Joinery firms that make aluminium doors and windows drill, mill and saw painted hollow profiles, often on separate machines with an operator carrying bars between them. They need an automatic machining and sawing line that takes full stock bars and delivers finished pieces through two shifts, amid aluminium chips and oil mist. Each line is built to order for one customer, so lengths and options change from one to the next.

The maker is a machine builder with sawing, welding, sheet-metal, machining, painting and electrical shops. Foundries, moulders, gear cutters, grinders, heat treaters and electronics assemblers are within reach. The control cabinet is bought separately, plugs in, and doesn't count toward size or mass.

| Need | Target or limit |
|---|---|
| Volume | 20 lines a year |
| Selling price | about €380,000 |
| Stock bars | to 7 m and 80 kg |
| Sections | 65 × 40 to 180 × 80 mm, 2 mm walls, a clear chamber 60 mm wide behind the upper face |
| Waiting stock | 8 bars, 640 kg |
| Finished pieces | 300 to 4,000 mm, ±0.5 mm |
| Machining | any long face, 3 tools ready, slots to 250 mm in one clamping |
| Saw cuts | square, and 45° both ways |
| Bar positioning | at least 70 m/min |
| Bar end carried | 15 kg |
| Control | 12 CNC axes |
| Supply | 400 V three-phase, 25 kW; air at 7 bar |
| Floor space and height | 22 × 4.5 m, 3.2 m high |
| Mass | 8,000 kg |
| Electrical protection | IP54, EN 60204-1 |
| Guarding | no reach to moving tools or drives; ISO 12100, ISO 13857 |

The designer's answer:

**1. Move the bar, not the machine**

A portal running along a fixed 7 m bar would carry all the milling gear, estimated at 850 kg. At 2.5 m/s² that takes 2,125 N. Pushing the bar moves an estimated 150 kg carriage and 80 kg of bar: 230 × 2.5 = 575 N. The noisy work also stays in one cabin 2.4 m long. Separate milling and sawing machines would mean handling and clamping each bar twice. So the order is loading belts, feeder, milling, saw, unloading belts.

**2. Reach every face with few spindles**

Turning a 7 m bar over loses its clamped datum. Fixed spindles would need 3 tools × 4 faces = 12. Four spindles on a ring that turns ±180° bring any tool to any face. The withdrawn cutters leave a 350 mm circle; the largest section's diagonal is 197 mm.

Servo slides for the spindles would take the line to 16 axes. Air cylinders with rod locks advance them 110 mm instead, which also serves the price.

**3. Spend the twelve axes**

A 32 × 10 mm screw with a 9.5 N·m motor gives 9.5 × 2π / 0.01 = 5.97 kN before losses; the 16 × 5 mm screw with 1.27 N·m gives 1.60 kN. Moving masses are estimates, still to be weighed. A screw efficiency of 0.9 leaves the mill lift 5.4 kN, hardly more than it needs. Weight and cut alone take 4.5 kN; the rest is acceleration, for which the drive has a short peak of 2.5 times its rating.

| Axis | Travel | Needed | Available |
|---|---|---|---|
| Feeder | 9,660 mm | 575 N + about 75 N drag = 650 N | 32 N·m / 31.8 mm = 1,005 N |
| Gripper cross | 200 mm | 100 kg × 2 m/s² = 200 N | 1.60 kN |
| Gripper lift | 200 mm | 45 kg = 440 N | 1.60 kN, braked |
| Gripper roll | ±90° | sets empty jaws | 26 × 40/44 = 23.6 N·m |
| Mill along bar | 320 mm | 850 kg × 2 m/s² + 550 N cut = 2.3 kN | 5.97 kN |
| Mill lift | 402 mm | 400 kg × (9.81 + 2) m/s² + 550 N cut = 5.3 kN | 5.97 kN, braked |
| Mill cross | 402 mm | 250 kg × 2 m/s² + 550 N = 1.1 kN | 5.97 kN |
| Ring | ±180° | about 150 N·m unbalance + 36 N·m cut | 85 × 10 = 850 N·m |
| Saw cross | 880 mm | 300 kg × 2 m/s² = 600 N | 5.97 kN |
| Saw stroke | 627 mm | 110 kg = 1.1 kN | 5.97 kN, braked |
| Saw swivel | −48° to 245° | about 10 N·m to accelerate | 150 N·m |
| Outfeed vice | 790 mm | 110 kg × 2.5 m/s² = 275 N | 5.97 kN |

Six axes share the large screw drive and two the small one. Size 25 rail blocks, rated 26.5 kN each, carry the large slides.

**4. Push a long bar accurately**

A 10 mm lead screw would turn at 8,000 rpm for 80 m/min and would whip over nearly 10 m. A helical rack doesn't depend on length in that way.

The beam is S355 box, 220 × 220 × 12.5 mm, wide enough for two rails and the rack. On an unspliced span of 2,140 mm the carriage bends it about 0.02 mm (FL³/48EI); the next span has a bolted joint near its middle, which will give more and is to be tested. Joints of beam, rails and rack are staggered, and a plate ties the last stand to the central base, so the rack keeps its distance from the saw. At full speed the carriage and bar hold ½ × 230 × 1.333² = 204 J, and the drive's rated push over the 50 mm stroke adds 50 J; each end buffer takes 310 J. The drive's peak of 2,400 N would bring the sum to 324 J, so a fixed limit in its servo amplifier must hold it to the rated 32 N·m over the whole travel; the model still lists the full peak. The limit still leaves 1,005 N, where 650 N are needed.

**5. Hold the bar by its tail**

A tongue enters the chamber and a hardened jaw bites on the upper wall. Three air pistons in tandem pull 3,170 N. Levers of 18 and 36 mm turn that into 1,585 N. Oily friction alone, at 0.1 on two faces, holds 317 N; the heaviest bar needs 80 × 2.5 = 200 N, and about 75 N more for drag.

The slim 60 × 60 × 3 mm steel arm passes through vices and ring. Its price is droop: 15 kg at 1.89 m bends the bare tube about 4 mm.

**6. Clamp, mill and saw**

An 8 mm cutter at the spindle's 2.2 N·m can push with 550 N. Two vices at 690 N and the top clamp at 410 N, with friction of 0.2 on two faces each, hold 716 N. At the 0.1 of oily faces they would hold only 358 N, so this is to be tested. Until a bar's front end has reached the second vice, the first one and the clamp hold only 440 N, so the cut must be lighter there. Oily faces would hold only 220 N there. The control must therefore cap the cutter's push at half of what oily faces hold: 180 N with both vices and 110 N with one, which is 0.72 and 0.44 N·m at the spindle. It must slow the feed as the torque nears this cap and stop it if the spindle lags, so heavy cuts will take longer. None of this is in the model yet. Acetal pads spare the paint.

The second vice must stand beyond the ring motor's reach, so about 1.03 m of bar lies free between the vices. The lightest 65 × 40 mm section gives about 0.28 mm per 100 N at the far end of the milling travel.

A 45° cut through 180 mm is 255 mm long. The 600 mm blade finishes it with its arbor √(300² − 127²) = 272 mm above the feed plane, so the 55 mm radius flange clears an 80 mm bar by 137 mm. The outfeed vice first draws back some 40 mm from the mitred blade.

**7. Store bars and carry short pieces**

Pegs on the loading belts stand 210 mm apart, leaving 204 mm for a 180 mm bar. Beside the widest bar in work, eight more have room to wait. At a friction of 0.3, 640 kg needs 0.3 × 640 × 9.81 × 0.05 = 94 N·m; the clutch slips at 110.

The ejector leaves a piece's tail at the first unloading belts, which stand 200 mm apart, so a 300 mm piece rests on two. A table bridges the gap before them, and twin rollers between them carry short pieces.

**8. Make twenty without tooling**

Castings would need patterns, and changes for each customer. The price aim therefore favours stock tube and plate.

- Frames: S235 tube (S355 for the feeder beam) is sawn, plate is laser cut, and both are welded. Pads and slides that carry screws, blocks or vices keep 0.5 mm for grinding afterwards.
- Cross slide, ring plate and saddles: routed 6061-T6 aluminium plate, a third of steel's density, to spare the lift.
- Drive housings: milled aluminium. Even 120 large ones a year don't call for a die.
- Covers: laser-cut sheet, folded with an inside radius of one thickness.
- Jaws and saw arbor: 42CrMo4. Gripper gears: hobbed C45.
- Belt guides, rollers and pads: sawn, turned or routed acetal.
- Bought: motors, screws, rails, rack, slewing bearing, spindles, cylinders, belts, valves and safety devices.

Eight energy chains carry cables and hoses. The ring's chain runs over two wheels into a hanging loop. The saw motor's leads pass through the hollow swivel.

**9. Assemble and service**

1. Weld and level the central base with its saw bridge and vice frames.
2. Fit portal, lift, cross slide, ring and spindles; then the saw.
3. Align and dowel the vices; lower the cabin over them.
4. Set stands and beam, rails and rack; add the loading belts, then carriage and gripper.
5. Add outfeed fence, unloading belts, console and ejector; close the bay and lay the cables.
6. Set up the guard fence, test the stop circuit and cut trial bars.

The chip pan and scrap tray come out through the doors. A hatch gives access to the junction box, and the air unit and mist lubricator are serviced from outside.

**10. Check against the brief**

| Target | Verdict |
|---|---|
| 20 a year; price | No tooling needed; not costed, which must be done before release. Welded stock sections, shared drives and air slides serve the price |
| Bars | Length met: 7.87 m. 80 kg within the drive and grip figures; grip to be tested |
| Sections | Met; the 36 mm wide tongue can't enter narrower chambers |
| Waiting stock | Met: eight of the widest bars; belt friction to be tested |
| Piece lengths | Met for square ends; pushing out short mitred pieces to be tested |
| ±0.5 mm | To be tested; 4 m of aluminium grows 0.046 mm/K more than the steel rack, so 11 K away from 20 °C takes the whole tolerance. The control must correct lengths for temperature |
| Machining | Met in reach: all faces, four tools, 320 mm travel. Holding of oily bars and within 0.7 m of a bar's front end, and finish on light bars, to be tested |
| Saw cuts | Met in travel; accuracy to be tested |
| Positioning | Met: 80 m/min |
| 15 kg bar end | Lift force met: (45 + 15) kg × 9.81 m/s² = 589 N of 1.60 kN; droop to be tested, and the lift must make up for it |
| Twelve axes | Met |
| 25 kW | To be tested; four spindles and the saw would take 25.4 kW, so only two spindles run at once. With the axes' 15.7 kW and the belts' 1.5 kW the ratings still add up to 31.4 kW, so the load over a cycle must be worked out and the control must limit which drives work together |
| 400 V, 7 bar | Met for the 400 V drives and the air. The 230 V motors also need a neutral, which is open: the buyer must be asked for one, or the cabinet needs a transformer |
| Space | Met without the fence: 19.5 × 4.05 m, 2.78 m high; this leaves 2.5 m of length and 0.45 m of width for the fence. Whether it fits isn't shown until its distances are worked out |
| Mass | 7,000 kg estimated without the fence; to be weighed |
| IP54, EN 60204-1 | To be tested |
| Two shifts | To be tested; wipers, oil reservoirs and an automatic oiler serve it |
| Guarding | Missed: the feeder's rear is open, and the 372 × 365 mm infeed opening lets an arm reach the cutters. At the end of its travel the outfeed vice also comes within 150 mm of the bay's open mouth. Before release a fence with interlocked gates, set to ISO 13857, must close the rear, the ends and the gaps beside the belts. A light curtain must stop the line before anyone reaches the bay's mouth between the unloading belts. The loading belts' curtain is 1.23 m long and doesn't fit there, as the legs leave only 0.63 m. The fence's height, distances and gates have still to be worked out, and so have this curtain's length and place, from the measured stopping time. The model still lacks both |

One more trade-off: the feeder can't push a bar's tail nearer than 378 mm to the blade, so the last length is scrapped. The outfeed vice can draw it on by only about 90 mm before the cut, as the vice before the blade must still grip the tail.

design.py (build123d, millimetres) builds the pieces and their assembly, and ends with product, the parts list, where each made piece names the folder of its shop programs. Its other words: bodies: what moves as one, the first standing still; joins: how the copies of a body hold; joints: a tree, each at 0 in the pose drawn; stops: copies that meet at the end of a range; loops: pins that close a linkage; couples: gears, screws, belts and cables; cables: drawn only; order: each copy with the way it comes from, and how far; show: about six seconds of the product at work; slings: cloth or cord fast to two bodies; yearly: how many are made in a year; spec: the ratings, loads, sizes and flows of such a product; drives: what moves each axis; tools: tool points with their payload; tolerances: datums, sizes and fits that matter, by piece. Part 1 of 6:

FILE: design.py
"""Through-feed machining and sawing line for aluminium profiles, twelve CNC axes.

y runs along the bar toward the cabin, x across it toward the operator. The origin lies on the floor,
in the cabin's infeed face, under the bar's fixed side.
"""
import math
from collections import defaultdict
from contextlib import contextmanager
from functools import partial
from itertools import count as counted, product as crossed
from typing import NamedTuple

from build123d import *


X, Y, Z = Vector(1, 0, 0), Vector(0, 1, 0), Vector(0, 0, 1)
CUT = Mode.SUBTRACT
HERE = Location()
STEEL, SHEET, ALU, TURNED = "mild steel S235", "steel DC01", "aluminium 6061-T6", "free-cutting steel 11SMnPb30"
GREY, DARK, RED = "#9b9c8d paint", "#2f3032 paint", "#c9291b paint"
BLACK, WHITE, BRIGHT, ZINC = "black plastic", "white plastic", "aluminium", "zinc steel"

# Metric screws: pitch, clearance hole, and head of the cap screw (diameter).
PITCH = {3: 0.5, 4: 0.7, 5: 0.8, 6: 1, 8: 1.25, 10: 1.5, 12: 1.75, 16: 2, 20: 2.5}
CLEAR = {3: 3.4, 4: 4.5, 5: 5.5, 6: 6.6, 8: 9, 10: 11, 12: 13.5, 16: 17.5, 20: 22}
HEAD = {3: 5.5, 4: 7, 5: 8.5, 6: 10, 8: 13, 10: 16, 12: 18}
NUT = {6: (10, 5.2), 8: (13, 6.8), 10: (16, 8.4), 12: (18, 10.8)}  # across flats, height
SUNK_RIM = 1.15  # a countersink's radius, in diameters of its screw
DOG_D = 4  # of an M6 set screw with a dog point
CAP, HEX, BUTTON, SUNK = "ISO4762", "ISO4017", "ISO7380", "ISO10642"


# ---------------------------------------------------------------- places and hole patterns
def frame(origin, z=Z, x=None):
    return Plane(origin=origin, x_dir=x, z_dir=z).location


def point(place, *p):
    return (place * Location(Vector(*p))).position


def turned(place, way):
    return point(place, way) - place.position


def both(a, middle=0):
    return middle - a, middle + a


def row(count, pitch, middle=0):
    return tuple(middle + (k - (count - 1) / 2) * pitch for k in range(count))


def grid(*lists):
    return tuple(Vector(p) for p in crossed(*(v if isinstance(v, tuple) else (v,) for v in lists)))


def spot(axis, along, u, v):
    """u and v are the two other coordinates, in the order x, y, z."""
    return Vector(along, u, v) if axis.X else Vector(u, along, v) if axis.Y else Vector(u, v, along)


def polar(r, degrees):
    return r * math.cos(math.radians(degrees)), r * math.sin(math.radians(degrees))


def bolt_circle(axis, along, d, count, start=0):
    return tuple(spot(axis, along, *polar(d / 2, start + 360 * k / count)) for k in range(count))


class Bolts(NamedTuple):
    """Screws whose heads bear at points; they pass grip along way before they meet their thread. sink: depth of the counterbore."""
    m: int
    length: int
    points: tuple
    way: Vector
    grip: float
    kind: str = CAP
    sink: float = 0
    nut: bool = False

    def at(self, *places):
        return self._replace(points=tuple(point(place, p) for place in places for p in self.points), way=turned(places[0], self.way))

    def threads(self, deep):
        """The tapped holes of a bought part that takes these screws."""
        return [thread(self.m, p + self.way * self.grip, p + self.way * (self.grip + deep)) for p in self.points]


SLOT_PLAY = 1


class Pins(NamedTuple):
    """Dowels that are driven in along way until their ends lie at points. sink: how far that is under the face."""
    d: int
    length: int
    points: tuple
    way: Vector
    sink: float = 0

    at = Bolts.at

    def slot_ends(self):
        """The last pin's slot points at the first pin; that of a lone pin, at the pilot on the z axis."""
        last = self.points[-1]
        along = ((self.points[0] if self.points[1:] else Z * last.Z) - last).normalized()
        return [last + along * end for end in both(SLOT_PLAY)]


def thread(d, start, end, male=False, pitch=None):
    return {"male": male, "d": d, "pitch": pitch or PITCH[d], "from": list(Vector(start)), "to": list(Vector(end))}


# ---------------------------------------------------------------- features, used inside BuildPart
def block(x, y, z, mode=Mode.ADD):
    with Locations((min(x), min(y), min(z))):
        Box(abs(x[1] - x[0]), abs(y[1] - y[0]), abs(z[1] - z[0]), align=Align.MIN, mode=mode)


def rod(d, start, way, length, mode=Mode.ADD):
    starts = start if isinstance(start[0] if isinstance(start, (tuple, list)) else 0, Vector) else [start]
    with Locations(*[frame(p, way) for p in starts]):
        Cylinder(d / 2, length, align=(Align.CENTER, Align.CENTER, Align.MIN), mode=mode)


def bore(d, start, way, length):
    rod(d, start, way, length, CUT)


def seat(d, mouth, way, deep, lead=0.5):
    """A bore that fits, with its lead-in."""
    lathe([(0, 0), (d + 2 * lead, 0), (d, lead), (d, deep), (0, deep)], way, mouth, CUT)


def rounded(axis, along, corners):
    """A closed wire's edges through corners (u, v) or (u, v, radius)."""
    at, ends = [spot(axis, along, *c[:2]) for c in corners], []
    for k, (p, corner) in enumerate(zip(at, corners)):
        a, b, r = (at[k - 1] - p).normalized(), (at[(k + 1) % len(at)] - p).normalized(), (*corner, 0)[2]
        half = math.radians(a.get_angle(b)) / 2
        ends.append((p + a * r / math.tan(half), p + (a + b).normalized() * (r / math.sin(half) - r), p + b * r / math.tan(half)) if r else (p,))
    edges = []
    for here, following in zip(ends, ends[1:] + ends[:1]):
        if len(here) == 3:
            edges.append(Edge.make_three_point_arc(*here))
        if (following[0] - here[-1]).length > 1e-6:
            edges.append(Edge.make_line(here[-1], following[0]))
    return edges


def outline(axis, along, corners):
    return Face(Wire(rounded(axis, along, corners)))


def slab(axis, span, corners, mode=Mode.ADD):
    extrude(outline(axis, min(span), corners), amount=abs(span[1] - span[0]), dir=axis, mode=mode)


def rect(u, v, r=0):
    return [(u[0], v[0], r), (u[1], v[0], r), (u[1], v[1], r), (u[0], v[1], r)]


def octagon(u, v, c):
    return [(u[0] + c, v[0]), (u[1] - c, v[0]), (u[1], v[0] + c), (u[1], v[1] - c), (u[1] - c, v[1]), (u[0] + c, v[1]), (u[0], v[1] - c), (u[0], v[0] + c)]


def hexagon(flats):
    return [polar(flats / math.sqrt(3), 60 * k) for k in range(6)]


def tube(axis, span, u, v, wall):
    """Hot-finished box section, EN 10210."""
    slab(axis, span, rect(u, v, 1.5 * wall))
    slab(axis, span, rect((u[0] + wall, u[1] - wall), (v[0] + wall, v[1] - wall), wall / 2), CUT)


def folded(axis, span, line, t):
    """Sheet whose outer skin follows line, with the metal on its left; bends have an inside radius of one thickness, in plate of one and a half."""
    at, r = [Vector(*p) for p in line], t if t < 8 else 1.5 * t
    runs = [(b - a).normalized() for a, b in zip(at, at[1:])]
    skin, back = [], []
    for p, a, b in zip(at, runs[:1] + runs, runs + runs[-1:]):
        bend = a.cross(b).Z
        q = p + Z.cross(a + b) * (t / (1 + a.dot(b)))
        skin.append((p.X, p.Y, 0 if abs(bend) < 1e-6 else r + t if bend > 0 else r))
        back.append((q.X, q.Y, 0 if abs(bend) < 1e-6 else r if bend > 0 else r + t))
    slab(axis, span, skin + back[::-1])


def lathe(profile, axis=Z, centre=(0, 0, 0), mode=Mode.ADD):
    """Revolves corners (diameter, place along the axis)."""
    revolve(frame(centre, axis) * outline(Y, 0, [(d / 2, *rest) for d, *rest in profile]), Axis(centre, axis), mode=mode)


def clear(*patterns):
    """Clearance holes, with their counterbores or countersinks."""
    for b in patterns:
        bore(CLEAR[b.m], b.points, b.way, b.grip)
        if b.sink:
            bore(HEAD[b.m] + 1.5, b.points, -b.way, b.sink)
        if b.kind == SUNK:
            with Locations(*[frame(p, b.way) for p in b.points]):
                Cone(SUNK_RIM * b.m, 0, SUNK_RIM * b.m, align=(Align.CENTER, Align.CENTER, Align.MIN), mode=CUT)


def tap(*patterns, wall=None):
    """Tapped holes: through a wall, or blind with room for the tap's lead."""
    for b in patterns:
        mouths, deep = [p + b.way * b.grip for p in b.points], wall or b.length - b.grip + 2 * PITCH[b.m]
        bore(b.m, mouths, b.way, deep)
        if not wall:
            bore(core(b.m), mouths, b.way, deep + 2 * PITCH[b.m])


def ream(*patterns):
    """Dowel holes; they run on past the pins."""
    for p in patterns:
        bore(p.d, [end - p.way * p.sink for end in p.points], p.way, p.sink + p.length + 18)


def ream_and_slot(pins):
    """For the dowels of a bought unit: the last only clocks it, and lies in a slot, so that their distance is free."""
    if pins.points[1:]:
        ream(pins._replace(points=pins.points[:-1]))
    a, b = pins.slot_ends()
    with BuildSketch(Plane((a + b) / 2 - pins.way * pins.sink, b - a, pins.way)) as slot:
        SlotCenterToCenter(2 * SLOT_PLAY, pins.d)
    extrude(slot.sketch, pins.sink + pins.length + 18, mode=CUT)


def core(m):
    return round(m - PITCH[m] + 0.001, 1)


def gear(module, teeth, backlash=0.0):
    """Corners of an involute wheel of 20 degrees, with a tooth on the first axis."""
    pitch = module * teeth / 2
    base, root, tip = pitch * math.cos(math.radians(20)), pitch - 1.25 * module, pitch + module
    involute = lambda r: math.tan(a := math.acos(min(base / r, 1))) - a
    foot, steps = root + 0.3 * module, 2 if teeth > 100 else 4
    low = max(base, foot)
    radii = ([foot] if foot < base else []) + [low + (tip - low) * k / steps for k in range(steps + 1)]
    flank = [(r, math.degrees((math.pi * module / 2 - backlash) / (2 * pitch) + involute(pitch) - involute(r))) for r in radii]
    flank.insert(0, (root, flank[0][1] + math.degrees(0.2 * module / root)))  # the hob's fillet
    tooth = [(r, -a) for r, a in flank] + flank[::-1]
    return [polar(r, a + 360 * k / teeth) for k in range(teeth) for r, a in tooth]


# ---------------------------------------------------------------- the parts list and the assembly plan
PIECES, SHAPES, PLACES = {}, {}, defaultdict(list)
BODIES, JOINS, JOINTS, COUPLES, DRIVES, LOOPS, STOPS, SLINGS, CABLES, ORDER = {"frame": []}, [], [], [], [], [], [], [], [], []
_body, _steps = ["frame"], [ORDER]


def listed(name, make, **entry):
    PIECES[name], SHAPES[name] = entry, make
    return name


def made(material, finish, **more):
    """Lists make_side_plate as the shop's piece "Side plate"."""
    def note(make):
        folder = make.__name__.removeprefix("make_")
        listed(folder.replace("_", " ").capitalize(), make, folder=folder, material=material, finish=finish, **more)
        return make
    return note


def bought(article, finish, grams=None, material="steel", **more):
    def note(make):
        name = make.__name__.removeprefix("make_").replace("_", " ").capitalize()
        listed(name, make, bought=article, finish=finish, material=material, **({"grams": grams} if grams else {}), **more)
        return make
    return note


@contextmanager
def on(body):
    """What is put inside this block moves with that body."""
    BODIES.setdefault(body, [])
    _body.append(body)
    yield
    _body.pop()


@contextmanager
def aside(name, come, travel, *before):
    """What is put inside this block is built on the bench, and then brought in as one. before: earlier moves, from its place outward."""
    _steps.append([])
    yield
    steps = _steps.pop()
    _steps[-1].append({"group": name, "steps": steps})
    step(["@" + name], come, travel, before)


def copy_of(piece, place, body=None):
    PLACES[piece].append(place)
    name = f"{piece}-{len(PLACES[piece])}"
    BODIES.setdefault(body or _body[-1], []).append(name)
    return name


def copy_at(piece, place):
    return next(f"{piece}-{k + 1}" for k, other in enumerate(PLACES[piece]) if (other.position - place.position).length < 0.01)


def step(names, come=Z, travel=100, via=(), **how):
    """via: the further moves, outward, by which pieces reach a confined place."""
    if via:
        how["path"] = [list(move) for move in (come * travel, *via)]
    _steps[-1].append({"put": list(names), **(how or {"from": [round(v, 6) for v in come], "travel": travel})})


def put(piece, place=HERE, come=Z, travel=100, **joins):
    """One copy, or a list of copies in one step. weld=, press=, clamp= ... name what each is joined to."""
    names = [copy_of(piece, p) for p in (place if isinstance(place, list) else [place])]
    step(names, come, travel)
    for how, others in joins.items():
        JOINS.extend([name, other, how] for name in names for other in ([others] if isinstance(others, str) else others))
    return names if isinstance(place, list) else names[0]


def unit(fixed, moving, place, body, come=Z, travel=100, shift=HERE):
    """The two parts of a bought unit; the second belongs to body."""
    names = copy_of(fixed, place), copy_of(moving, place * shift, body)
    step(names, come, travel)
    return names


def screw(*patterns, spare=2, via=()):
    for b in patterns:
        kind = {CAP: "Cap screw", HEX: "Hexagon bolt", BUTTON: "Button screw", SUNK: "Countersunk screw"}[b.kind]
        name = listed(f"{kind} M{b.m}x{b.length}", partial(make_screw, b.kind, b.m, b.length), bought=f"{b.kind} M{b.m}x{b.length}")
        step([copy_of(name, frame(p, -b.way)) for p in b.points], -b.way, b.length + b.sink + spare, via)
        if b.nut:
            name = listed(f"Nut M{b.m}", partial(make_nut, b.m), bought=f"ISO4032 M{b.m}")
            put(name, [frame(p + b.way * b.grip, b.way) for p in b.points], b.way, b.length - b.grip + 2)


def dowel(pins, tight_in, via=()):
    name = listed(f"Dowel {pins.d}x{pins.length}", partial(make_pin, pins.d, pins.length), bought=f"ISO2338 {pins.d}x{pins.length}")
    names = [copy_of(name, frame(p, pins.way)) for p in pins.points]
    step(names, -pins.way, pins.length + pins.sink + 5, via)
    join("press", *[(pin, tight_in) for pin in names])


def joint(name, kind, base, at, axis, span=None, **more):
    JOINTS.append({"name": name, "type": kind, "on": base, "moves": name, "at": list(Vector(at)), "axis": list(axis), **({"range": list(span)} if span else {}), **more})


def bearing(name, place, inner_body, outer_body, come, travel=60):
    names = copy_of(f"{name} inner ring", place, inner_body), copy_of(f"{name} outer ring", place, outer_body)
    step(names, come, travel)
    return names


def join(how, *pairs):
    JOINS.extend([a, b, how] for a, b in pairs)


def drive(name, by, rated, peak, speed, brake=False):
    DRIVES.append({"joint": name, "by": list(by), "rated": rated, "peak": peak, "speed": speed, "brake": brake})


def copies(piece):
    shape = SHAPES[piece]()
    return [place * shape for place in PLACES[piece]]


def make_screw(kind, m, length):
    with BuildPart() as part:
        if kind == HEX:
            slab(Z, (0, 0.65 * m), hexagon(NUT[m][0]))
        elif kind == SUNK:
            lathe([(0, 0), (2.24 * m, 0), (m, -0.62 * m), (0, -0.62 * m)])
        elif kind == BUTTON:
            lathe([(0, 0), (1.75 * m, 0), (1.75 * m, 0.15 * m), (0.9 * m, 0.55 * m), (0, 0.55 * m)])
        else:
            rod(HEAD[m], (0, 0, 0), Z, m)
        if kind != HEX:
            top = {CAP: m, BUTTON: 0.55 * m, SUNK: 0}[kind]
            slab(Z, (top - 0.45 * m, top), hexagon(0.8 * m if kind == CAP else 0.6 * m), CUT)
        rod(m, (0, 0, -length), Z, length - (0.5 * m if kind == SUNK else 0))
    return part.part


def set_screw(m, length, tips, way, travel=None):
    """Set screws whose points bear at tips."""
    name = listed(f"Set screw M{m}x{length}", partial(make_set_screw, m, length), bought=f"ISO4026 M{m}x{length}")
    put(name, [frame(p - way * length, -way) for p in tips], -way, travel or 2 * length)


def make_set_screw(m, length):
    with BuildPart() as part:
        lathe([(0, 0), (m, 0), (m, 0.2 * m - length), (0.6 * m, -length), (0, -length)])
        slab(Z, (-0.45 * m, 0), hexagon(m / 2), CUT)
    return part.part


def make_dog_screw(m, length):
    """Drawn from its shoulder; the dog stands in a hole of the shaft."""
    with BuildPart() as part:
        lathe([(0, -m / 2), (DOG_D, -m / 2), (DOG_D, 0), (m, 0), (m, length - m / 2), (0, length - m / 2)])
        slab(Z, (length - m, length), hexagon(m / 2), CUT)
    return part.part


def make_nut(m):
    with BuildPart() as part:
        slab(Z, (0, NUT[m][1]), hexagon(NUT[m][0]))
        bore(m, (0, 0, 0), Z, NUT[m][1])
    return part.part


def make_pin(d, length):
    with BuildPart() as part:
        rod(d, (0, 0, 0), Z, length)
    return part.part


def plate(axis, span, corners, cleared=(), tapped=(), reamed=()):
    with BuildPart() as part:
        slab(axis, span, corners)
        clear(*cleared)
        tap(*tapped, wall=abs(span[1] - span[0]))
        ream(*reamed)
    return part.part


def make_ring(inner, outer, width):
    with BuildPart() as part:
        lathe(rect((inner, outer), (0, width)))
    return part.part


def box_section(axis, span, u, v, wall, *patterns):
    with BuildPart() as part:
        tube(axis, span, u, v, wall)
        clear(*patterns)
    return part.part


# ================================================================ guideways
class Rail(NamedTuple):
    size: int
    width: float
    height: float
    sink: float  # of its screws' heads
    top: float  # rail's underside to the block's top
    block: tuple  # length, width
    holes: float  # square of the block's tapped holes
    m: int
    deep: float  # of those holes
    article: str


RAIL25 = Rail(25, 23, 22, 9, 40, (84, 48), 35, 6, 8, "profile rail and carriage 25 with scrapers and oil reservoir, cut to length, 26.5 kN")
RAIL15 = Rail(15, 15, 15, 5.3, 28, (61, 34), 26, 4, 5, "profile rail and carriage 15 with scrapers and oil reservoir, cut to length, 11.4 kN")
RAIL_PITCH = 60  # of the screws, in both sizes
SEAT_W, SEAT_T, SHOULDER = 40, 10, 3  # flat bar under a rail, ground once it is welded on; each axis's master rail is pushed against pins that stand so high
GROUND = 0.5  # comes off a welded plate that carries blocks, a ball screw or a vice
SLIDE_T = 18 - GROUND  # steel plates that ride on the blocks
LENGTHS = (8, 10, 12, 16, 20, 25, 30, 35, 40, 45, 50, 55, 60, 65, 70, 80, 90, 100, 110, 120)


def reaching(grip, engaged):
    """The stock length of a screw that engages at least so far."""
    return min(n for n in LENGTHS if n >= grip + engaged)


def rail_screws(rail, length, riser=0, engaged=6):
    grip = rail.height - rail.sink + riser
    return Bolts(rail.m, reaching(grip, engaged), grid(row((length - 20) // RAIL_PITCH + 1, RAIL_PITCH), 0, rail.height - rail.sink), -Z, grip, sink=rail.sink)


def rail_section(rail, play=0):
    w, h = rail.width / 2 + play, rail.height
    side = [(w, -play), (w, 0.45 * h), (w - 0.14 * h, 0.58 * h), (w - 0.14 * h, 0.68 * h), (w, 0.8 * h), (w, h + play)]
    return side + [(-u, v) for u, v in side[::-1]]


def make_rail(rail, length):
    with BuildPart() as part:
        slab(X, both(length / 2), rail_section(rail))
        clear(rail_screws(rail, length))
    return part.part


def block_screws(rail, t=0, sink=0):
    grip = t - sink
    return Bolts(rail.m, reaching(grip, rail.m), grid(both(rail.holes / 2), both(rail.holes / 2), rail.top + grip), -Z, grip, sink=sink)


def make_rail_block(rail):
    length, width = rail.block
    with BuildPart() as part:
        block(both(0.35 * length), both(width / 2), (5, rail.top))
        block(both(length / 2), both(width / 2 - 1), (5, rail.top - 2))  # end caps with their wipers
        slab(X, both(length / 2), rail_section(rail, 0.1), CUT)
        bore(rail.m, block_screws(rail).points, -Z, rail.deep)
    return part.part


class Guide(NamedTuple):
    """Rails whose middles lie at seats, each with blocks at these distances from its middle."""
    rail: Rail
    length: int
    seats: tuple
    along: Vector
    up: Vector
    blocks: tuple
    riser: float = 0
    engaged: float = 6  # of the rails' screws

    def places(self):
        return [frame(p + self.up * self.riser, self.up, self.along) for p in self.seats]

    def screws(self):
        return rail_screws(self.rail, self.length, self.riser, self.engaged).at(*self.places())

    def bolts(self, t, sink=0):
        """Through a slide of thickness t into the blocks."""
        return block_screws(self.rail, t, sink).at(*[p * Pos(X=b) for p in self.places() for b in self.blocks])

    def fit(self, body, at=HERE, run_on=None, seat_piece=None):
        """seat_piece: what the rails lie on, if its pins align the first of them."""
        rail, places = self.rail, [at * p for p in self.places()]
        if seat_piece:
            dowel(seat_pins(self.length).at(places[0]), copy_at(seat_piece, places[0]))
        name = listed(f"Rail {rail.size} x {self.length}", partial(make_rail, rail, self.length), bought=rail.article, material="bearing steel",
                      finish="ground steel", grams=round(self.length * {25: 3.2, 15: 1.45}[rail.size]))
        put(name, places, turned(at, self.up), 30)
        screw(self.screws().at(at))
        with on(body):
            for b in sorted(self.blocks):
                put(f"Rail block {rail.size}", [p * Pos(X=b) for p in places], turned(at, self.along), run_on or self.length / 2 - b + 45)


for _rail, _grams in ((RAIL25, 510), (RAIL15, 180)):
    listed(f"Rail block {_rail.size}", partial(make_rail_block, _rail), bought=_rail.article, material="bearing steel", finish="ground steel", grams=_grams,
           threads=block_screws(_rail).threads(_rail.deep))

SHORT_RAIL, LONG_RAIL = 1000, 1420


def seat_pins(length):
    return Pins(5, 12, grid(row(length // 450 + 1, 450), RAIL25.width / 2 + 2.5, SHOULDER), -Z)


def rail_seat(length):
    return plate(Z, (-SEAT_T, 0), rect(both(length / 2), both(SEAT_W / 2)), tapped=[rail_screws(RAIL25, length)], reamed=[seat_pins(length)])


@made(STEEL, GREY)
def make_short_rail_seat():
    return rail_seat(SHORT_RAIL)


@made(STEEL, GREY)
def make_long_rail_seat():
    return rail_seat(LONG_RAIL)


# ================================================================ bearings and motors
def list_bearing(name, article, d, outside, width, grams):
    for part, sizes, share in (("inner", (d, d + 0.32 * (outside - d)), 0.35), ("outer", (d + 0.32 * (outside - d) + 0.2, outside), 0.65)):
        listed(f"{name} {part} ring", partial(make_ring, *sizes, width), bought=article, material="bearing steel", finish="bright steel", grams=round(grams * share))


TIGHT = 0.02  # an N7 seat, under the bearing's outside diameter; all deep-groove bearings are sealed, 2RS
SEAT_6205, SEAT_6005 = 52 - TIGHT, 47 - TIGHT
list_bearing("Bearing 6205", "BEARING 6205", 25, 52, 15, 130)
list_bearing("Bearing 6005", "BEARING 6005", 25, 47, 12, 80)
list_bearing("Bearing 6000", "BEARING 6000", 10, 26, 8, 20)
list_bearing("Bearing pair 7205", "angular contact bearing pair 7205, back to back, 25 x 52 x 30, sealed", 25, 52, 30, 270)
list_bearing("Bearing pair 7001", "angular contact bearing pair 7001, back to back, 12 x 28 x 16, sealed", 12, 28, 16, 46)


class Motor(NamedTuple):
    """Its face lies on z = 0 and its shaft points to +z."""
    flange: float
    flange_t: float
    pilot: float
    square: float  # of its four screws
    m: int
    shaft: tuple  # diameter, length
    through: float = 0  # a flange with tapped holes is screwed through a plate of this thickness

    def screws(self):
        if self.through:
            return Bolts(self.m, reaching(self.through, 1.3 * self.m), grid(both(self.square / 2), both(self.square / 2), self.through), -Z, self.through)
        return Bolts(self.m, reaching(self.flange_t, 1.3 * self.m), grid(both(self.square / 2), both(self.square / 2), -self.flange_t), Z, self.flange_t)


LARGE_MOTOR, SMALL_MOTOR = Motor(130, 14, 110, 102.5, 8, (22, 45)), Motor(60, 8, 50, 49.5, 5, (14, 28))
GEARED_MOTOR = Motor(100, 12, 80, 76, 8, (25, 83))
KEY, SMALL_KEY = (8, 3, 46), (5, 2, 22)  # the geared motors' keys, DIN 6885: width, height over the shaft, length
KEYWAY, SMALL_KEYWAY = GEARED_MOTOR.shaft[0] / 2 + KEY[1] + 0.3, SMALL_MOTOR.shaft[0] / 2 + SMALL_KEY[1] + 0.3


def make_motor_case(motor, length, gearbox=0):
    half = motor.flange / 2
    with BuildPart() as part:
        slab(Z, (-motor.flange_t, 0), rect(both(half), both(half), motor.m))
        rod(motor.pilot - 0.04, (0, 0, 0), Z, 3)
        if gearbox:
            rod(0.88 * motor.flange, (0, 0, 0), -Z, gearbox)
        slab(Z, (-0.82 * length, -gearbox), octagon(both(half - 1), both(half - 1), 0.36 * motor.flange))
        rod(0.7 * motor.flange, (0, 0, 0), -Z, length)  # encoder cap
        rod(0.18 * motor.flange, grid(0, 0, (-0.7 * length, -0.9 * length)), X, 1.26 * half)  # keyed sockets for power and encoder
        bore(motor.shaft[0] + 0.1, (0, 0, 3), -Z, 33)
        if motor.through:
            tap(motor.screws(), wall=motor.flange_t)
        else:
            clear(motor.screws())
    return part.part


def make_motor_shaft(motor, key):
    d, length = motor.shaft
    with BuildPart() as part:
        rod(d - 0.02 * bool(key), (0, 0, -30), Z, 30 + length)
        if key:
            block((0, d / 2 + key[1]), both(key[0] / 2 - 0.02), (length - 2 - key[2], length - 2))
    return part.part


def list_motor(name, article, motor, length, grams, finish=BLACK, gearbox=0, key=None):
    shaft = round(0.006 * motor.shaft[0] ** 2 * (motor.shaft[1] + 30))
    MOTOR_SOCKETS[f"{name} case"] = grid(0.63 * motor.flange, 0, (-0.7 * length, -0.9 * length))
    listed(f"{name} case", partial(make_motor_case, motor, length, gearbox), bought=article, material="aluminium", finish=finish, grams=grams - shaft,
           **({"threads": motor.screws().threads(motor.flange_t)} if motor.through else {}))
    listed(f"{name} shaft", partial(make_motor_shaft, motor, key), bought=article, material="steel", finish="bright steel", grams=shaft)


ENCODER, MOTOR_SOCKETS = "multi-turn absolute encoder", {}
list_motor("Large servo", f"AC servo motor 400 V 2 kW, 9.5 N m, 3000 rpm at most, {ENCODER}", LARGE_MOTOR, 185, 8400)
list_motor("Large braked servo", f"AC servo motor 400 V 2 kW, 9.5 N m, 3000 rpm at most, {ENCODER}, spring brake 16 N m", LARGE_MOTOR, 225, 10200)
list_motor("Small servo", f"AC servo motor 230 V 400 W, 1.27 N m, {ENCODER}", SMALL_MOTOR, 115, 1400)
list_motor("Small braked servo", f"AC servo motor 230 V 400 W, 1.27 N m, {ENCODER}, spring brake 1.5 N m", SMALL_MOTOR, 150, 1900, "#5a1a1c paint")
list_motor("Feeder servo", f"AC servo gear motor 400 V 1.5 kW with planetary gearbox 7:1, 32 N m, {ENCODER}", GEARED_MOTOR, 215, 8200, gearbox=70, key=KEY)
list_motor("Ring servo", f"AC servo gear motor 400 V 750 W with planetary gearbox 40:1, 85 N m, {ENCODER}, spring brake 3 N m", GEARED_MOTOR, 290, 8800, gearbox=110, key=KEY)
list_motor("Roll servo", f"AC servo gear motor 230 V 200 W with planetary gearbox 50:1, 26 N m, {ENCODER}", SMALL_MOTOR, 165, 2100, "#5a1a1c paint", 65, SMALL_KEY)


# ================================================================ ball screw drives
# The screw runs along +z from its shoulder at z = 0; the housing stands on the plane y = -centre.
class Size(NamedTuple):
    name: str
    d: int
    lead: int
    nut: tuple  # diameter, length
    flange: tuple  # diameter, thickness, width over the flats, bolt circle
    m: int
    pair: tuple  # name, bore, outside, width
    lock: tuple  # diameter, width, thread pitch
    end: tuple  # drive end: diameter, length
    tail: tuple  # bearing's name, bore, outside, width, block's thickness
    coupling: tuple  # diameter, its screws' size and length
    cap: tuple  # half width, thickness, half pitch of its screws, their size
    buffer: float
    bracket: tuple  # half width, length
    centre: float
    drop: float  # axis to the slide's underside
    foot: tuple  # thickness, half pitch of its screws
    motor: Motor

    @property
    def journal(self):
        return self.pair[3] + self.lock[1] + 2

    @property
    def face(self):  # of the motor
        return -(self.journal + self.end[1] + 3 + self.motor.shaft[1])

    @property
    def gap(self):  # between motor plate and bearing post
        return self.face + round(2.6 * self.m), -self.pair[3] - 4

    @property
    def start(self):  # where the nut meets the first buffer
        return self.cap[1] + self.buffer

    def foot_screws(self):
        return Bolts(self.m, reaching(self.foot[0], self.m + 2), grid(both(self.foot[1]), self.foot[0] - self.centre, both(1.8 * self.m, sum(self.gap) / 2)), -Y, self.foot[0])

    def tail_screws(self):
        grip = self.centre + self.tail[2] / 2 + 5
        return Bolts(self.m, reaching(grip, self.m), grid(both(self.foot[1]), grip - self.centre, self.tail[4] / 2), -Y, grip)

    def cap_screws(self):
        _, t, pitch, m = self.cap
        return Bolts(m, reaching(t, 1.5 * m), grid(both(pitch), both(pitch), t), -Z, t)

    def nut_screws(self):
        return Bolts(self.m, reaching(self.flange[1], 1.5 * self.m), bolt_circle(Z, 0, self.flange[3], 4, 45), Z, self.flange[1])

    def bracket_screws(self, t=0, sink=0):
        (half, length), grip = self.bracket, t - sink
        return Bolts(self.m, reaching(grip, 1.4 * self.m), grid(both(round(0.66 * half)), self.drop + grip, both(length / 4, self.flange[1] + length / 2)), -Y, grip, sink=sink)

    def clamp_screws(self):
        d, m, length = self.coupling
        return Bolts(m, length, grid(m + 1, 0.34 * d, (self.gap[0] + 1 + 2 * m, -self.journal - 1 - 2 * m)), -X, m + 1.75, sink=d / 2)


LARGE = Size("Large", 32, 10, (50, 90), (80, 12, 62, 65), 8, ("Bearing pair 7205", 25, 52, 30), (38, 10, 1.5), (20, 28), ("Bearing 6205", 25, 52, 15, 25),
             (50, 5, 16), (40, 10, 30, 6), 16, (45, 60), 70, 70, (20, 34), LARGE_MOTOR)
SMALL = Size("Small", 16, 5, (28, 42), (48, 10, 40, 38), 5, ("Bearing pair 7001", 12, 28, 16), (20, 7, 1), (10, 16), ("Bearing 6000", 10, 26, 8, 14),
             (32, 3, 10), (22, 6, 16, 4), 10, (25, 28), 33, 35, (12, 22), SMALL_MOTOR)
PAD_T, TAIL_LIP = 15 - GROUND, 4
NIP = 0.6  # the thrust pair stands so far out of its seat, so that the cap clamps the narrowest pair too


def drive_housing(s):
    half, floor, top, r = s.motor.flange / 2, s.foot[0] - s.centre, s.cap[0], s.m + 0.5
    with BuildPart() as part:
        slab(X, both(half), [(-s.centre, s.face), (half, s.face), (half, s.gap[0]), (floor, s.gap[0], r), (floor, s.gap[1], r), (top, s.gap[1]), (top, -NIP), (-s.centre, -NIP)])
        seat(s.pair[2], (0, 0, -NIP), -Z, s.pair[3] - NIP)
        bore(round(0.86 * s.pair[2]), (0, 0, 0), -Z, -s.gap[1])
        seat(s.motor.pilot, (0, 0, s.face), Z, 4)
        bore(s.coupling[0] + 4, (0, 0, s.face), Z, s.gap[0] - s.face + 2)
        clear(s.foot_screws())
        tap(s.cap_screws(), s.motor.screws().at(Pos(Z=s.face)))
    return part.part


def bearing_cap(s):
    with BuildPart() as part:
        slab(Z, (0, s.cap[1]), rect(both(s.cap[0]), both(s.cap[0]), s.cap[3]))
        bore(s.d + 6, (0, 0, 0), Z, s.cap[1])
        clear(s.cap_screws())
    return part.part


def tail_block(s):
    _, _, outside, _, t = s.tail
    with BuildPart() as part:
        slab(Z, (0, t), rect(both(s.foot[1] + s.m + 2), (-s.centre, outside / 2 + 5)))
        seat(outside - TIGHT, (0, 0, t), -Z, t - TAIL_LIP)
        bore(s.d + 6, (0, 0, 0), Z, t)
        clear(s.tail_screws())
    return part.part


def nut_bracket(s):
    half, length = s.bracket
    low, z = -s.flange[2] / 2 - 2, s.flange[1]
    with BuildPart() as part:
        slab(Z, (z, z + length), [(-half, low, s.m), (half, low, s.m), (half, s.drop), (-half, s.drop)])
        seat(s.nut[0] + 0.1, (0, 0, z), Z, length)
        tap(s.nut_screws(), s.bracket_screws()._replace(length=2 * s.m))
    return part.part


@made(ALU, BRIGHT)
def make_large_drive_housing():
    return drive_housing(LARGE)


@made(ALU, BRIGHT)
def make_small_drive_housing():
    return drive_housing(SMALL)


@made(STEEL, "blackened steel")
def make_large_bearing_cap():
    return bearing_cap(LARGE)


@made(STEEL, "blackened steel")
def make_small_bearing_cap():
    return bearing_cap(SMALL)


@made(ALU, BRIGHT)
def make_large_tail_block():
    return tail_block(LARGE)


@made(ALU, BRIGHT)
def make_small_tail_block():
    return tail_block(SMALL)


@made(ALU, BRIGHT)
def make_large_nut_bracket():
    return nut_bracket(LARGE)


@made(ALU, BRIGHT)
def make_small_nut_bracket():
    return nut_bracket(SMALL)


@made(STEEL, GREY)
def make_drive_pad():
    return plate(Y, (-LARGE.centre - PAD_T, -LARGE.centre), rect(both(60), (LARGE.face, 0), 5), tapped=[LARGE.foot_screws()])


@made(STEEL, GREY)
def make_tail_pad():
    return plate(Y, (-LARGE.centre - PAD_T, -LARGE.centre), rect(both(60), both(25, LARGE.tail[4] / 2), 5), tapped=[LARGE.tail_screws()])


def make_ball_screw(s, length):
    end = length + TAIL_LIP + 1
    with BuildPart() as part:
        lathe([(0, -s.journal - s.end[1]), (s.end[0], -s.journal - s.end[1]), (s.end[0], -s.journal), (s.pair[1], -s.journal), (s.pair[1], 0), (s.d, 0),
               (s.d, end), (s.tail[1], end), (s.tail[1], length + s.tail[4] - 1), (0, length + s.tail[4] - 1)])
    return part.part


def make_ball_nut(s):
    d, t, flats, _ = s.flange
    with BuildPart() as part:
        rod(d, (0, 0, 0), Z, t)
        block(both(d), both(flats / 2), (0, t), Mode.INTERSECT)
        rod(s.nut[0], (0, 0, 0), Z, s.nut[1])
        bore(s.d + 0.4, (0, 0, 0), Z, s.nut[1])
        clear(s.nut_screws())
    return part.part


def make_coupling(s):
    d, m, _ = s.coupling
    a, b, hub = s.gap[0] + 1, -s.journal - 1, 4 * m
    middle, screws = -s.journal - s.end[1] - 1.5, s.clamp_screws()
    with BuildPart() as part:
        lathe([(s.motor.shaft[0], a), (d, a), (d, a + hub), (d - 6, a + hub), (d - 6, b - hub), (d, b - hub), (d, b), (s.end[0], b), (s.end[0], middle), (s.motor.shaft[0], middle)])
        for z in ((a, a + hub), (b - hub, b)):
            block(both(0.75), (0, d), z, CUT)
        clear(screws)
        tap(screws, wall=d / 2)
    return part.part


def screw_article(s):
    return f"ball screw and nut {s.d} x {s.lead}, with wipers and oil reservoir, ends machined, cut to length"


for _s, _k in ((LARGE, 1), (SMALL, 0.16)):
    listed(f"{_s.name} ball nut", partial(make_ball_nut, _s), bought=screw_article(_s), material="bearing steel", finish="grey steel", grams=round(935 * _k))
    listed(f"{_s.name} coupling", partial(make_coupling, _s), bought=f"bellows coupling {_s.coupling[0]} with clamp hubs, bores {_s.end[0]} and {_s.motor.shaft[0]}",
           material="aluminium", finish=BRIGHT, grams=round(260 * _k), threads=_s.clamp_screws().threads(2.2 * _s.coupling[1]))
    listed(f"{_s.name} lock nut", partial(make_ring, _s.pair[1], *_s.lock[:2]), bought=f"precision lock nut M{_s.pair[1]} x {_s.lock[2]}", material="steel",
           finish="blackened steel", grams=round(50 * _k), threads=[thread(_s.pair[1], (0, 0, 0), (0, 0, _s.lock[1]), pitch=_s.lock[2])])
    listed(f"{_s.name} screw buffer", partial(make_ring, _s.d + 4, _s.nut[0], _s.buffer), bought=f"polyurethane buffer ring {_s.nut[0]} x {_s.d + 4} x {_s.buffer}",
           material="TPU", finish="#b9862c plastic", grams=round(18 * _k))


class Feed(NamedTuple):
    """A ball screw drive. at: the middle of its nut bracket, on the axis; seat: from the seat to the axis; slide: from the axis to the slide."""
    size: Size
    span: tuple
    at: Vector
    along: Vector
    seat: Vector
    slide: Vector

    def nut(self):
        return frame(self.at - self.along * (self.size.flange[1] + self.size.bracket[1] / 2), self.along, self.slide.cross(self.along))

    def head(self):
        return frame(self.nut().position - self.along * (self.size.start - self.span[0]), self.along, self.seat.cross(self.along))

    def length(self):
        return self.size.start + self.size.nut[1] + self.span[1] - self.span[0] + self.size.buffer

    def tail(self):
        return self.head() * Pos(Z=self.length())

    def screws(self):
        return self.size.foot_screws().at(self.head()), self.size.tail_screws().at(self.tail())

    def bolts(self, t, sink=0):
        """Through a slide of thickness t into the nut bracket."""
        return self.size.bracket_screws(t, sink).at(self.nut())

    def pads(self, under, at=HERE):
        for piece, place in (("Drive pad", self.head()), ("Tail pad", self.tail())):
            put(piece, at * place, turned(at, self.seat), 20, weld=under)

    def fit(self, body, rated, speed, at=HERE, brake=False, travel=150, turn=0):
        """turn: of the motor about its shaft, to point its sockets."""
        s, base, rotor, length = self.size, _body[-1], f"{body} screw", self.length()
        head, tail, nut, z = at * self.head(), at * self.tail(), at * self.nut(), turned(at, self.along)
        name = listed(f"Ball screw {s.d} x {length}", partial(make_ball_screw, s, length), bought=screw_article(s), material="bearing steel", finish="bright steel",
                      grams=round(0.0057 * s.d ** 2 * (length + 80)), threads=[thread(s.pair[1], (0, 0, -s.journal), (0, 0, -s.pair[3]), True, s.lock[2])])
        servo = f"{s.name} braked servo" if brake else f"{s.name} servo"
        with aside(f"{body} drive", turned(at, self.seat), travel):
            spindle, runner = copy_of(name, head, rotor), copy_of(f"{s.name} ball nut", nut, body)
            step([spindle, runner])
            with on(body):
                put(f"{s.name} nut bracket", nut, z, length + 20)
                screw(s.nut_screws().at(nut))
            with aside(f"{body} fixed bearing", -z, 120):
                housing = put(f"{s.name} drive housing", head)
                inner, outer = bearing(s.pair[0], head * Pos(Z=-s.pair[3]), rotor, base, z)
                cap = put(f"{s.name} bearing cap", head, z, 20)
                screw(s.cap_screws().at(head))
                put(f"{s.name} screw buffer", head * Pos(Z=s.cap[1]), z, 20, glue=cap)
            with on(rotor):
                put(f"{s.name} lock nut", head * Pos(Z=-s.pair[3] - s.lock[1]), -z)
                coupling = put(f"{s.name} coupling", head, -z)
            motor = unit(f"{servo} case", f"{servo} shaft", head * Pos(Z=s.face) * Rot(Z=turn), rotor, -z, 60)
            screw(s.motor.screws().at(head * Pos(Z=s.face)))
            with on(rotor):
                screw(s.clamp_screws().at(head))
            with aside(f"{body} tail bearing", z, 60):
                support = put(f"{s.name} tail block", tail)
                put(f"{s.name} screw buffer", tail * Pos(Z=-s.buffer), -z, 20, glue=support)
            rings = bearing(s.tail[0], tail * Pos(Z=TAIL_LIP + 1), rotor, base, z)
        screw(*[b.at(at) for b in self.screws()], spare=45)
        join("clamp", (coupling, spindle), (coupling, motor[1]))
        join("press", (inner, spindle), (outer, housing), (rings[0], spindle), (rings[1], support))
        joint(body, "slide", base, point(at, self.at), z, self.span)
        joint(rotor, "hinge", base, head.position, z)
        COUPLES.append({"follows": rotor, "drive": body, "ratio": -360 / s.lead, "between": [spindle, runner], "unit": True})
        drive(body, motor, rated, 2.5 * rated, speed, brake)


# ================================================================ air cylinders
class Barrel(NamedTuple):
    """A compact cylinder's sizes, ISO 21287."""
    bore: int
    side: float
    dead: float  # length without the stroke
    square: float  # of its fixing holes
    rod: float
    out: float  # of the standard rod
    m: int
    deep: float  # of the rod's thread


BORE32, BORE40, BORE50 = Barrel(32, 47, 44, 32.5, 12, 7, 8, 14), Barrel(40, 54.5, 45, 38, 12, 7, 8, 14), Barrel(50, 65.5, 45, 46.5, 16, 8, 10, 16)
ROD_LOCK = 30  # length of a cylinder's locking head


class Air(NamedTuple):
    """Its front face lies on z = 0; drawn in, the rod stands out by out and ends in a tapped hole."""
    name: str
    barrel: Barrel
    stroke: float
    out: float
    stages: int = 1  # pistons in tandem
    lock: bool = False  # a spring clamps the rod when the air is off
    checked: bool = False  # check valves keep its pressure when the air is off
    reserve: float = 0  # of its stroke, left when what it pulls has come to its stop

    @property
    def length(self):
        return self.stroke + self.barrel.dead + (self.stages - 1) * (self.stroke + 25) + self.lock * ROD_LOCK

    def corners(self, z):
        """Two of its fixing holes, across the corners."""
        return tuple(Vector(v, v, z) for v in both(self.barrel.square / 2))

    def fit(self, body, place, pose, travel=100):
        """pose: how far the rod is out as drawn."""
        pair = unit(f"{self.name} cylinder", f"{self.name} piston", place, body, turned(place, -Z), travel, Pos(Z=pose))
        self.moves(body, place, pose, pair)

    def moves(self, body, place, pose, pair):
        joint(body, "slide", _body[-1], place.position, turned(place, Z), (self.reserve - pose, self.stroke - pose))
        force = round(self.stages * 0.6 * math.pi / 4 * (self.barrel.bore ** 2 - self.barrel.rod ** 2), -1)  # at 6 bar
        drive(body, pair, force, force, 200, self.lock)


def make_cylinder(air, through=clear):
    half = air.barrel.side / 2
    with BuildPart() as part:
        slab(Z, (-air.length, 0), octagon(both(half - 1), both(half - 1), 3))
        for z in ((-air.length, 14 - air.length), (-14 - air.lock * ROD_LOCK, 0)):
            slab(Z, z, rect(both(half), both(half), 3))
        bore(air.barrel.rod + 0.1, (0, 0, 0), -Z, 20)
        bore(air.barrel.bore, (0, 0, -15), -Z, air.stroke + 10)
        through()
    return part.part


def make_piston(air):
    z, b = -25 - air.stroke, air.barrel
    with BuildPart() as part:
        lathe([(0, z), (b.bore - 0.1, z), (b.bore - 0.1, z + 10), (b.rod, z + 10), (b.rod, air.out), (0, air.out)])
        bore(b.m, (0, 0, air.out), -Z, b.deep)
    return part.part


def list_cylinder(air, screws, tapped, finish=BRIGHT, kind="compact"):
    b = air.barrel
    article = f"{kind} air cylinder {b.bore} x {air.stroke}, magnetic piston with two position sensors, inside thread M{b.m}" + f", rod {air.out - b.out} longer" * (air.out > b.out)
    article += f", {air.stages} pistons in tandem" * (air.stages > 1) + ", spring-applied rod lock 1000 N" * air.lock
    article += ", pilot-operated check valves with hand release in its ports" * air.checked
    grams = b.side ** 2 * air.length * 0.0019
    holes = partial(tap, screws, wall=13) if tapped else partial(clear, screws)
    listed(f"{air.name} cylinder", partial(make_cylinder, air, holes), bought=article, material="aluminium", finish=finish, grams=round(0.7 * grams),
           **({"threads": screws.threads(13)} if tapped else {}))
    listed(f"{air.name} piston", partial(make_piston, air), bought=article, material="steel", finish="chrome", grams=round(0.3 * grams),
           threads=[thread(b.m, (0, 0, air.out), (0, 0, air.out - b.deep))])


# ================================================================ energy chains and cables
class Chain(NamedTuple):
    """Its middle line runs through corners in the plane square to axis; each end lies on a plate with two screws."""
    axis: Vector
    middle: float
    corners: list
    width: float
    height: float
    pitch: float
    ends: tuple  # the side, 1 or -1, to which each end is screwed

    def links(self):
        path = Wire(rounded(self.axis, self.middle, self.corners)[:-1])
        count = round(path.length / self.pitch)
        return [frame(path @ (k / count), self.axis.cross(path % (k / count)), path % (k / count)) for k in range(count + 1)]

    def screws(self, end):
        """end: 0 or -1."""
        side, x = self.ends[end], 15 if end == 0 else -15
        return Bolts(5, 12, grid(x, both(self.width / 2 - 14), side * (self.height / 2 - 4)), side * Z, 4, BUTTON).at(self.links()[end])


def make_chain(chain):
    links, w, h = chain.links(), chain.width / 2, chain.height / 2  # the links are drawn as one piece
    with BuildPart() as part:
        for y in (-w, w - 6):
            band = [point(p, 0, y, h) for p in links] + [point(p, 0, y, -h) for p in links[::-1]]
            extrude(Face(Wire.make_polygon(band)), amount=6, dir=turned(links[0], Y))
        with Locations(*[p * Pos(Z=z) for p in links[1:-1] for z in both(h - 3)]):
            Box(0.3 * chain.pitch, 2 * w - 4, 3)
        for end, x in ((0, 15), (-1, -15)):
            with Locations(links[end] * Pos(x, 0, chain.ends[end] * (h - 2))):
                Box(28, 2 * w - 4, 4)
            clear(chain.screws(end))
    return part.part


def list_chain(name, chain, finish=BLACK, kind="energy chain"):
    length = round(len(chain.links()) * chain.pitch, -2)
    listed(name, partial(make_chain, chain), bought=f"{kind} {chain.width} x {chain.height}, {length} long, with end brackets", material="PA6-GF30",
           finish=finish, grams=round(length * chain.width * chain.height * 0.00035))


def lay_chain(name, chain, fixed, moving, at=HERE, via=()):
    link = copy_of(name, at, fixed)
    step([link], in_place="threaded")
    for end, body in ((0, fixed), (-1, moving)):
        with on(body):
            screw(chain.screws(end).at(at), via=via)
    SLINGS.append([link, fixed, moving])


def make_grommet(hole):
    """Pushed into a hole whose mouth lies on z = 0."""
    with BuildPart() as part:
        lathe([(hole - 3, 2), (hole + 5, 2), (hole + 5, 0), (hole + 0.2, 0), (hole + 0.2, -8), (hole - 3, -8)])
    return part.part


def line_hole(hole, mouth, out, wall):
    name = listed(f"Grommet {hole}", partial(make_grommet, hole), bought=f"push-in cable grommet for a hole of {hole}", material="rubber EPDM", finish="black rubber", grams=2)
    put(name, frame(mouth, out), out, 12, press=wall)


CLAMP_EYE = Vector(0, 0, 45)  # the leads run along x through it


@bought("weld-on cable clamp 34, lined", ZINC, 110)
def make_cable_clamp():
    with BuildPart() as part:
        block(both(12), both(7), (0, CLAMP_EYE.Z))
        rod(42, CLAMP_EYE - X * 12, X, 24)
        bore(34, CLAMP_EYE - X * 12, X, 24)
    return part.part


EARTHS = {}


@bought("weld-on earthing boss M8 with screw, toothed washer and cable lug", "brass", 45)
def make_earth_point():
    with BuildPart() as part:
        lathe([(0, 0), (20, 0), (20, 14), (16, 14), (16, 18), (0, 18)])
        slab(Z, (18, 23), hexagon(13))
    return part.part


def earth_point(name, at, frame_piece):
    put("Earth point", at, turned(at, Z), 30, weld=frame_piece)
    EARTHS[name] = at


def cable(d, finish, *runs):
    """runs: (body, corner, corner, ...) for each stretch; a corner is x, y, z and, if it is not the usual one, the bend's radius."""
    bodies, at, radii = zip(*[(body, Vector(*list(c)[:3]), [*c, 6 * d][3]) for body, *corners in runs for c in corners])
    legs = [b - a for a, b in zip(at, at[1:])]
    wants = [0, *[r * math.tan(math.radians(a.get_angle(b)) / 2) for a, b, r in zip(legs, legs[1:], radii[1:])], 0]
    room = [min(1, (leg.length - 1) / (a + b + 1e-6)) for leg, a, b in zip(legs, wants, wants[1:])]
    through = [(bodies[0], at[0], legs[0])]
    for k in range(1, len(legs)):
        if wants[k] > 1:
            through += [(bodies[k], at[k] + leg.normalized() * side * wants[k] * min(room[k - 1:k + 1]), leg) for side, leg in zip((-1, 1), legs[k - 1:k + 1])]
    through.append((bodies[-1], at[-1], legs[-1]))
    CABLES.append({"d": d, "finish": finish, "through": [[body, [round(v, 1) for v in p], [round(v, 3) for v in way.normalized()]] for body, p, way in through]})


def shifted(lane, *runs):
    """The same way, beside the last cable."""
    return [(body, *[(*(Vector(*list(c)[:3]) + lane), *list(c)[3:]) for c in corners]) for body, *corners in runs]


def through_chain(chain, fixed, moving, lane, at=HERE, layer=0):
    """The two stretches of a cable that lies in an energy chain, lane beside its middle line and layer above it."""
    flat, corners = [Vector(*c[:2]) for c in chain.corners], []
    runs = [(b - a).normalized() for a, b in zip(flat, flat[1:])]
    for p, c, a, b in zip(flat, chain.corners, runs[:1] + runs, runs + runs[-1:]):
        q = p + Z.cross(a + b) * (layer / (1 + a.dot(b)))
        corners.append((*point(at, spot(chain.axis, chain.middle + lane, q.X, q.Y)), *[r - layer * math.copysign(1, a.cross(b).Z) for r in c[2:]]))
    return [(fixed, *corners[:len(corners) // 2]), (moving, *corners[len(corners) // 2:])]


# ================================================================ valve terminals and their driver boards
# Both are drawn on the wall that carries them, z = 0.
BOARD, BOARD_T, BOARD_HOLES, STANDOFF = (110, 80), 1.6, grid(both(50), both(35), 0), 12
BOARD_INLET, BOARD_OUTLET = Vector(-20, 30, STANDOFF + BOARD_T), Vector(0, -30, STANDOFF + BOARD_T)  # its two rows of terminals
STANDOFF_STUDS = Bolts(3, 6, BOARD_HOLES, -Z, 0)
BOARD_SCREWS = Bolts(3, 10, BOARD_HOLES, -Z, BOARD_T).at(Pos(Z=STANDOFF + BOARD_T))
VALVE_SCREWS = Bolts(4, 16, grid(both(95), 0, 11), -Z, 11, sink=4)


@made("FR4", "green")
def make_valve_driver_board():
    with BuildPart() as part:
        slab(Z, (0, BOARD_T), rect(both(BOARD[0] / 2), both(BOARD[1] / 2)))
        bore(3.2, BOARD_HOLES, Z, BOARD_T)
    return part.part


@bought("hexagon standoff M3 x 12, male and female", "brass", 2, "brass", threads=[thread(3, (0, 0, 0), (0, 0, -6), True), thread(3, (0, 0, STANDOFF), (0, 0, 3))])
def make_standoff():
    with BuildPart() as part:
        slab(Z, (0, STANDOFF), hexagon(5.5))
        rod(3, (0, 0, 0), -Z, 6)
        bore(3, (0, 0, 3), Z, STANDOFF)
    return part.part


@bought("valve terminal IP65, eight 5/2 solenoid valves 24 V 1.5 W, exhaust silencers, push-in fittings 8", "#c9ccd0 plastic", 950, "aluminium")
def make_valve_terminal():
    with BuildPart() as part:
        block(both(104), both(40), (0, 15))
        with Locations(*grid(row(8, 21), 0, 35)):
            Box(19, 76, 40)
        clear(VALVE_SCREWS)
    return part.part


def fit_board(at):
    z = turned(at, Z)
    put("Standoff", [at * Pos(p) for p in BOARD_HOLES], z, 12)
    put("Valve driver board", at * Pos(Z=STANDOFF), z, 20)
    screw(BOARD_SCREWS.at(at))


def fit_valves(at):
    put("Valve terminal", at, turned(at, Z), 20)
    screw(VALVE_SCREWS.at(at))


# ================================================================ belt magazines
# An arm's pieces are drawn at y = 0, with x and z as in the line.
BELT_TOP, BELT_T, BELT_W, PULLEY_D = 1045, 5, 25, 100  # T10 belt on 32 teeth
SHAFT_X, SHAFT_Z, SHAFT_D, SHAFT_L = -100, BELT_TOP - BELT_T - PULLEY_D / 2, 20, 5800
ARM_Y, ARM_Z, ARM_WALL, ARM_START = both(30), both(40, SHAFT_Z), 5, -40
SHAFT_KEY, KEY_FLOOR = 6, 6.5  # DIN 6885 for a shaft of 20; the keyway runs the shaft's whole length
LEG, LEG_Z, CHEEK_T, IDLER_CHEEK_T, FOOT_PLATE_T = both(30), (55, 900), 10, 5, 10
STRIP_HOLE, STRIP_PLAY = 6.2, 3  # a belt guide is fast at its middle screw; its ends grow along countersunk slots

PEGS, PEG = row(11, 210, 967), (6, 14)  # on every 21st tooth, all round the belt: a bar of 200 lies between two
TIE_Z, TIE_W = (210, 290), 40
COVER_Y, COVER_T = both(48), 2
GUARD_X, GUARD_Z, GUARD_T = (975, 1815), (900, 975), 1.5


class Magazine(NamedTuple):
    name: str
    arms: tuple
    legs: tuple
    idler: float
    earthed: int  # the leg nearest to the cabin


LOADER = Magazine("Loading", (-6000, -3870, -2320, -1450, -950, -620, -350), (460, 1860), 2050, 12)
UNLOADER = Magazine("Unloading", (3260, 3460, 3660, 4100, 4740, 5680, 7100, 8780), (460, 1150), 1455, 0)

# About a leg's middle, or about the idler's axis.
SADDLE_GRIP = 2 * LEG[1] + CHEEK_T
LEG_ARM_BOLTS = Bolts(8, 80, grid(both(24), LEG[0] - CHEEK_T, SHAFT_Z + 10), Y, SADDLE_GRIP, HEX)
LEG_BOLT = Bolts(8, 80, grid(0, LEG[0] - CHEEK_T, LEG_Z[1] - 28), Y, SADDLE_GRIP, HEX)
TIE_BOLT = Bolts(10, 110, grid(LEG[0], 0, sum(TIE_Z) / 2), X, 2 * LEG[1] + TIE_W, HEX, nut=True)
TROUGH_BOLTS = Bolts(10, 80, grid(LEG[1], 0, (520, 790)), -X, 2 * LEG[1] + 2, HEX, nut=True)
IDLER_BOLT = Bolts(10, 80, grid(0, ARM_Y[0] - IDLER_CHEEK_T, SHAFT_Z), Y, 2 * (ARM_Y[1] + IDLER_CHEEK_T), HEX, nut=True)
COVER_STUDS, STUD_D = grid((-100, 25), 0, 882), 14
COVER_SCREWS = [Bolts(5, 12, tuple(p + Y * y for p in COVER_STUDS), Y * (-y / abs(y)), COVER_T, BUTTON) for y in COVER_Y]
COVER_LINE = [(-127, 850), (39, 850), (79, 890), (79, 1064), (39, 1104), (-38, 1104), (-55, 1087), (-55, 1066)]
BEARING_BOLTS = Bolts(10, 25, grid(both(45, SHAFT_X), ARM_Y[0] - CHEEK_T - 12, SHAFT_Z), Y, 12, HEX)
GEARBOX_W = 90
GEARBOX_BOLTS = Bolts(10, 110, grid(both(45, SHAFT_X), ARM_Y[1] + CHEEK_T + GEARBOX_W, SHAFT_Z), -Y, GEARBOX_W, HEX)
GUARD_SCREWS = [Bolts(5, 12, grid(sum(GUARD_X) / 2 + 380 * s, s * (ARM_Y[1] + GUARD_T), GUARD_Z[1] - 10), -s * Y, GUARD_T, BUTTON) for s in (-1, 1)]
FEELER_SCREWS = Bolts(4, 16, grid(both(10, 1275), ARM_Y[1] + 10, SHAFT_Z), -Y, 10, sink=10)


def arm_span(m):
    return ARM_START, m.idler - 65


def strip_screws(m):
    return Bolts(5, 20, grid(row(3, (arm_span(m)[1] - ARM_START) / 2 - 40, sum(arm_span(m)) / 2), 0, BELT_TOP - BELT_T), -Z, 10, SUNK)


def belt_arm(m):
    with BuildPart() as part:
        tube(X, arm_span(m), ARM_Y, ARM_Z, ARM_WALL)
        clear(LEG_ARM_BOLTS.at(*[Pos(X=x) for x in m.legs]))
        tap(strip_screws(m), *(GUARD_SCREWS if m is LOADER else [FEELER_SCREWS]), wall=ARM_WALL)
    return part.part


def strip_slots(m):
    return [[p + X * end for end in both(STRIP_PLAY)] for p in strip_screws(m).points[::2]]


def belt_guide(m):
    screws, (first, last), top = strip_screws(m), strip_slots(m), BELT_TOP - BELT_T
    holes, rim, half = screws._replace(points=(*first, screws.points[1], *last)), SUNK_RIM * screws.m, STRIP_HOLE / 2
    side = [(half, ARM_Z[1]), (half, top - rim + half), (rim, top)]
    with BuildPart() as part:
        block(arm_span(m), both(20), (ARM_Z[1], top))
        clear(holes)
        bore(STRIP_HOLE, holes.points, -Z, screws.grip)
        for a, b in (first, last):
            slab(X, (a.X, b.X), side + [(-y, z) for y, z in side[::-1]], CUT)
    return part.part


def magazine_tie(m):
    """Drawn about the legs' line, on their +x side."""
    with BuildPart() as part:
        tube(Y, (m.arms[0] + LEG[0], m.arms[-1] + LEG[1]), (LEG[1], LEG[1] + TIE_W), TIE_Z, 5)
        clear(TIE_BOLT.at(*[Pos(Y=y) for y in m.arms]))
    return part.part


def belt(m):
    with BuildPart() as part:
        for r, mode in ((PULLEY_D / 2 + BELT_T, Mode.ADD), (PULLEY_D / 2, CUT)):  # teeth left off
            slab(Y, both(BELT_W / 2), rect((SHAFT_X - r, m.idler + r), both(r, SHAFT_Z), r), mode)
        if m is LOADER:
            under, over = both(PULLEY_D / 2 + BELT_T + PEG[1] / 2, SHAFT_Z)
            with Locations(*grid(PEGS, 0, over), *grid(tuple(SHAFT_X + m.idler - x for x in PEGS), 0, under)):
                Box(PEG[0], BELT_W, PEG[1])
    return part.part


@made(STEEL, GREY)
def make_loading_arm():
    return belt_arm(LOADER)


@made(STEEL, GREY)
def make_unloading_arm():
    return belt_arm(UNLOADER)


@made("acetal (POM)", "#a9c4b6 plastic")
def make_loading_belt_guide():
    return belt_guide(LOADER)


@made("acetal (POM)", "#4fa89b plastic")
def make_unloading_belt_guide():
    return belt_guide(UNLOADER)


@made(STEEL, GREY)
def make_loading_tie():
    return magazine_tie(LOADER)


@made(STEEL, GREY)
def make_unloading_tie():
    return magazine_tie(UNLOADER)


@bought("timing belt T10, 25 wide, 4620 long, polyurethane on steel cords, 22 welded pegs, welded endless in place", "#e4ece8 plastic", 620, "TPU")
def make_loading_belt():
    return belt(LOADER)


@bought("timing belt T10, 25 wide, 3430 long, polyurethane on steel cords, welded endless in place", "#2aa79b plastic", 420, "TPU")
def make_unloading_belt():
    return belt(UNLOADER)


@made(STEEL, GREY)
def make_leg():
    return box_section(Z, LEG_Z, LEG, LEG, 5, LEG_BOLT, TIE_BOLT)


@made(STEEL, GREY)
def make_trough_leg():
    return box_section(Z, LEG_Z, LEG, LEG, 5, LEG_BOLT, TIE_BOLT, TROUGH_BOLTS)


@made(STEEL, GREY)
def make_lifting_lug():
    x = LEG[0]
    with BuildPart() as part:
        slab(Y, both(4), [(x, 740), (x, 840), (x - 60, 840, 12), (x - 60, 790, 20), (x - 45, 740, 20)])
        bore(26, (x - 26, -4, 775), Y, 8)
    return part.part


@made(STEEL, GREY)
def make_leg_foot_plate():
    with BuildPart() as part:
        slab(Z, (LEG_Z[0] - FOOT_PLATE_T, LEG_Z[0]), rect(LEG, LEG, 7.5))
        bore(12, (0, 0, 0), Z, LEG_Z[0])
    return part.part


def leg_cheek(y, holes):
    with BuildPart() as part:
        slab(Y, y, [(-28, 845, 5), (28, 845, 5), (40, 900), (40, SHAFT_Z + 26, 5), (-40, SHAFT_Z + 26, 5), (-40, 900)])
        holes(LEG_ARM_BOLTS, LEG_BOLT)
    return part.part


@made(STEEL, GREY)
def make_leg_cheek():
    return leg_cheek((LEG[0] - CHEEK_T, LEG[0]), clear)


@made(STEEL, GREY)
def make_tapped_leg_cheek():
    return leg_cheek((LEG[1], LEG[1] + CHEEK_T), partial(tap, wall=CHEEK_T))


def levelling_foot(m, base, height):
    with BuildPart() as part:
        lathe([(0, 0), (base, 0), (base, 5), (2 * m, 16), (m, 16), (m, height), (0, height)])
        slab(Z, (18, 26), hexagon(1.4 * m))
    return part.part


@bought("levelling foot M12 x 80, base 70, 500 kg", "blackened steel", 130, threads=[thread(12, (0, 0, 26), (0, 0, 106), True)])
def make_leg_foot():
    return levelling_foot(12, 70, 106)
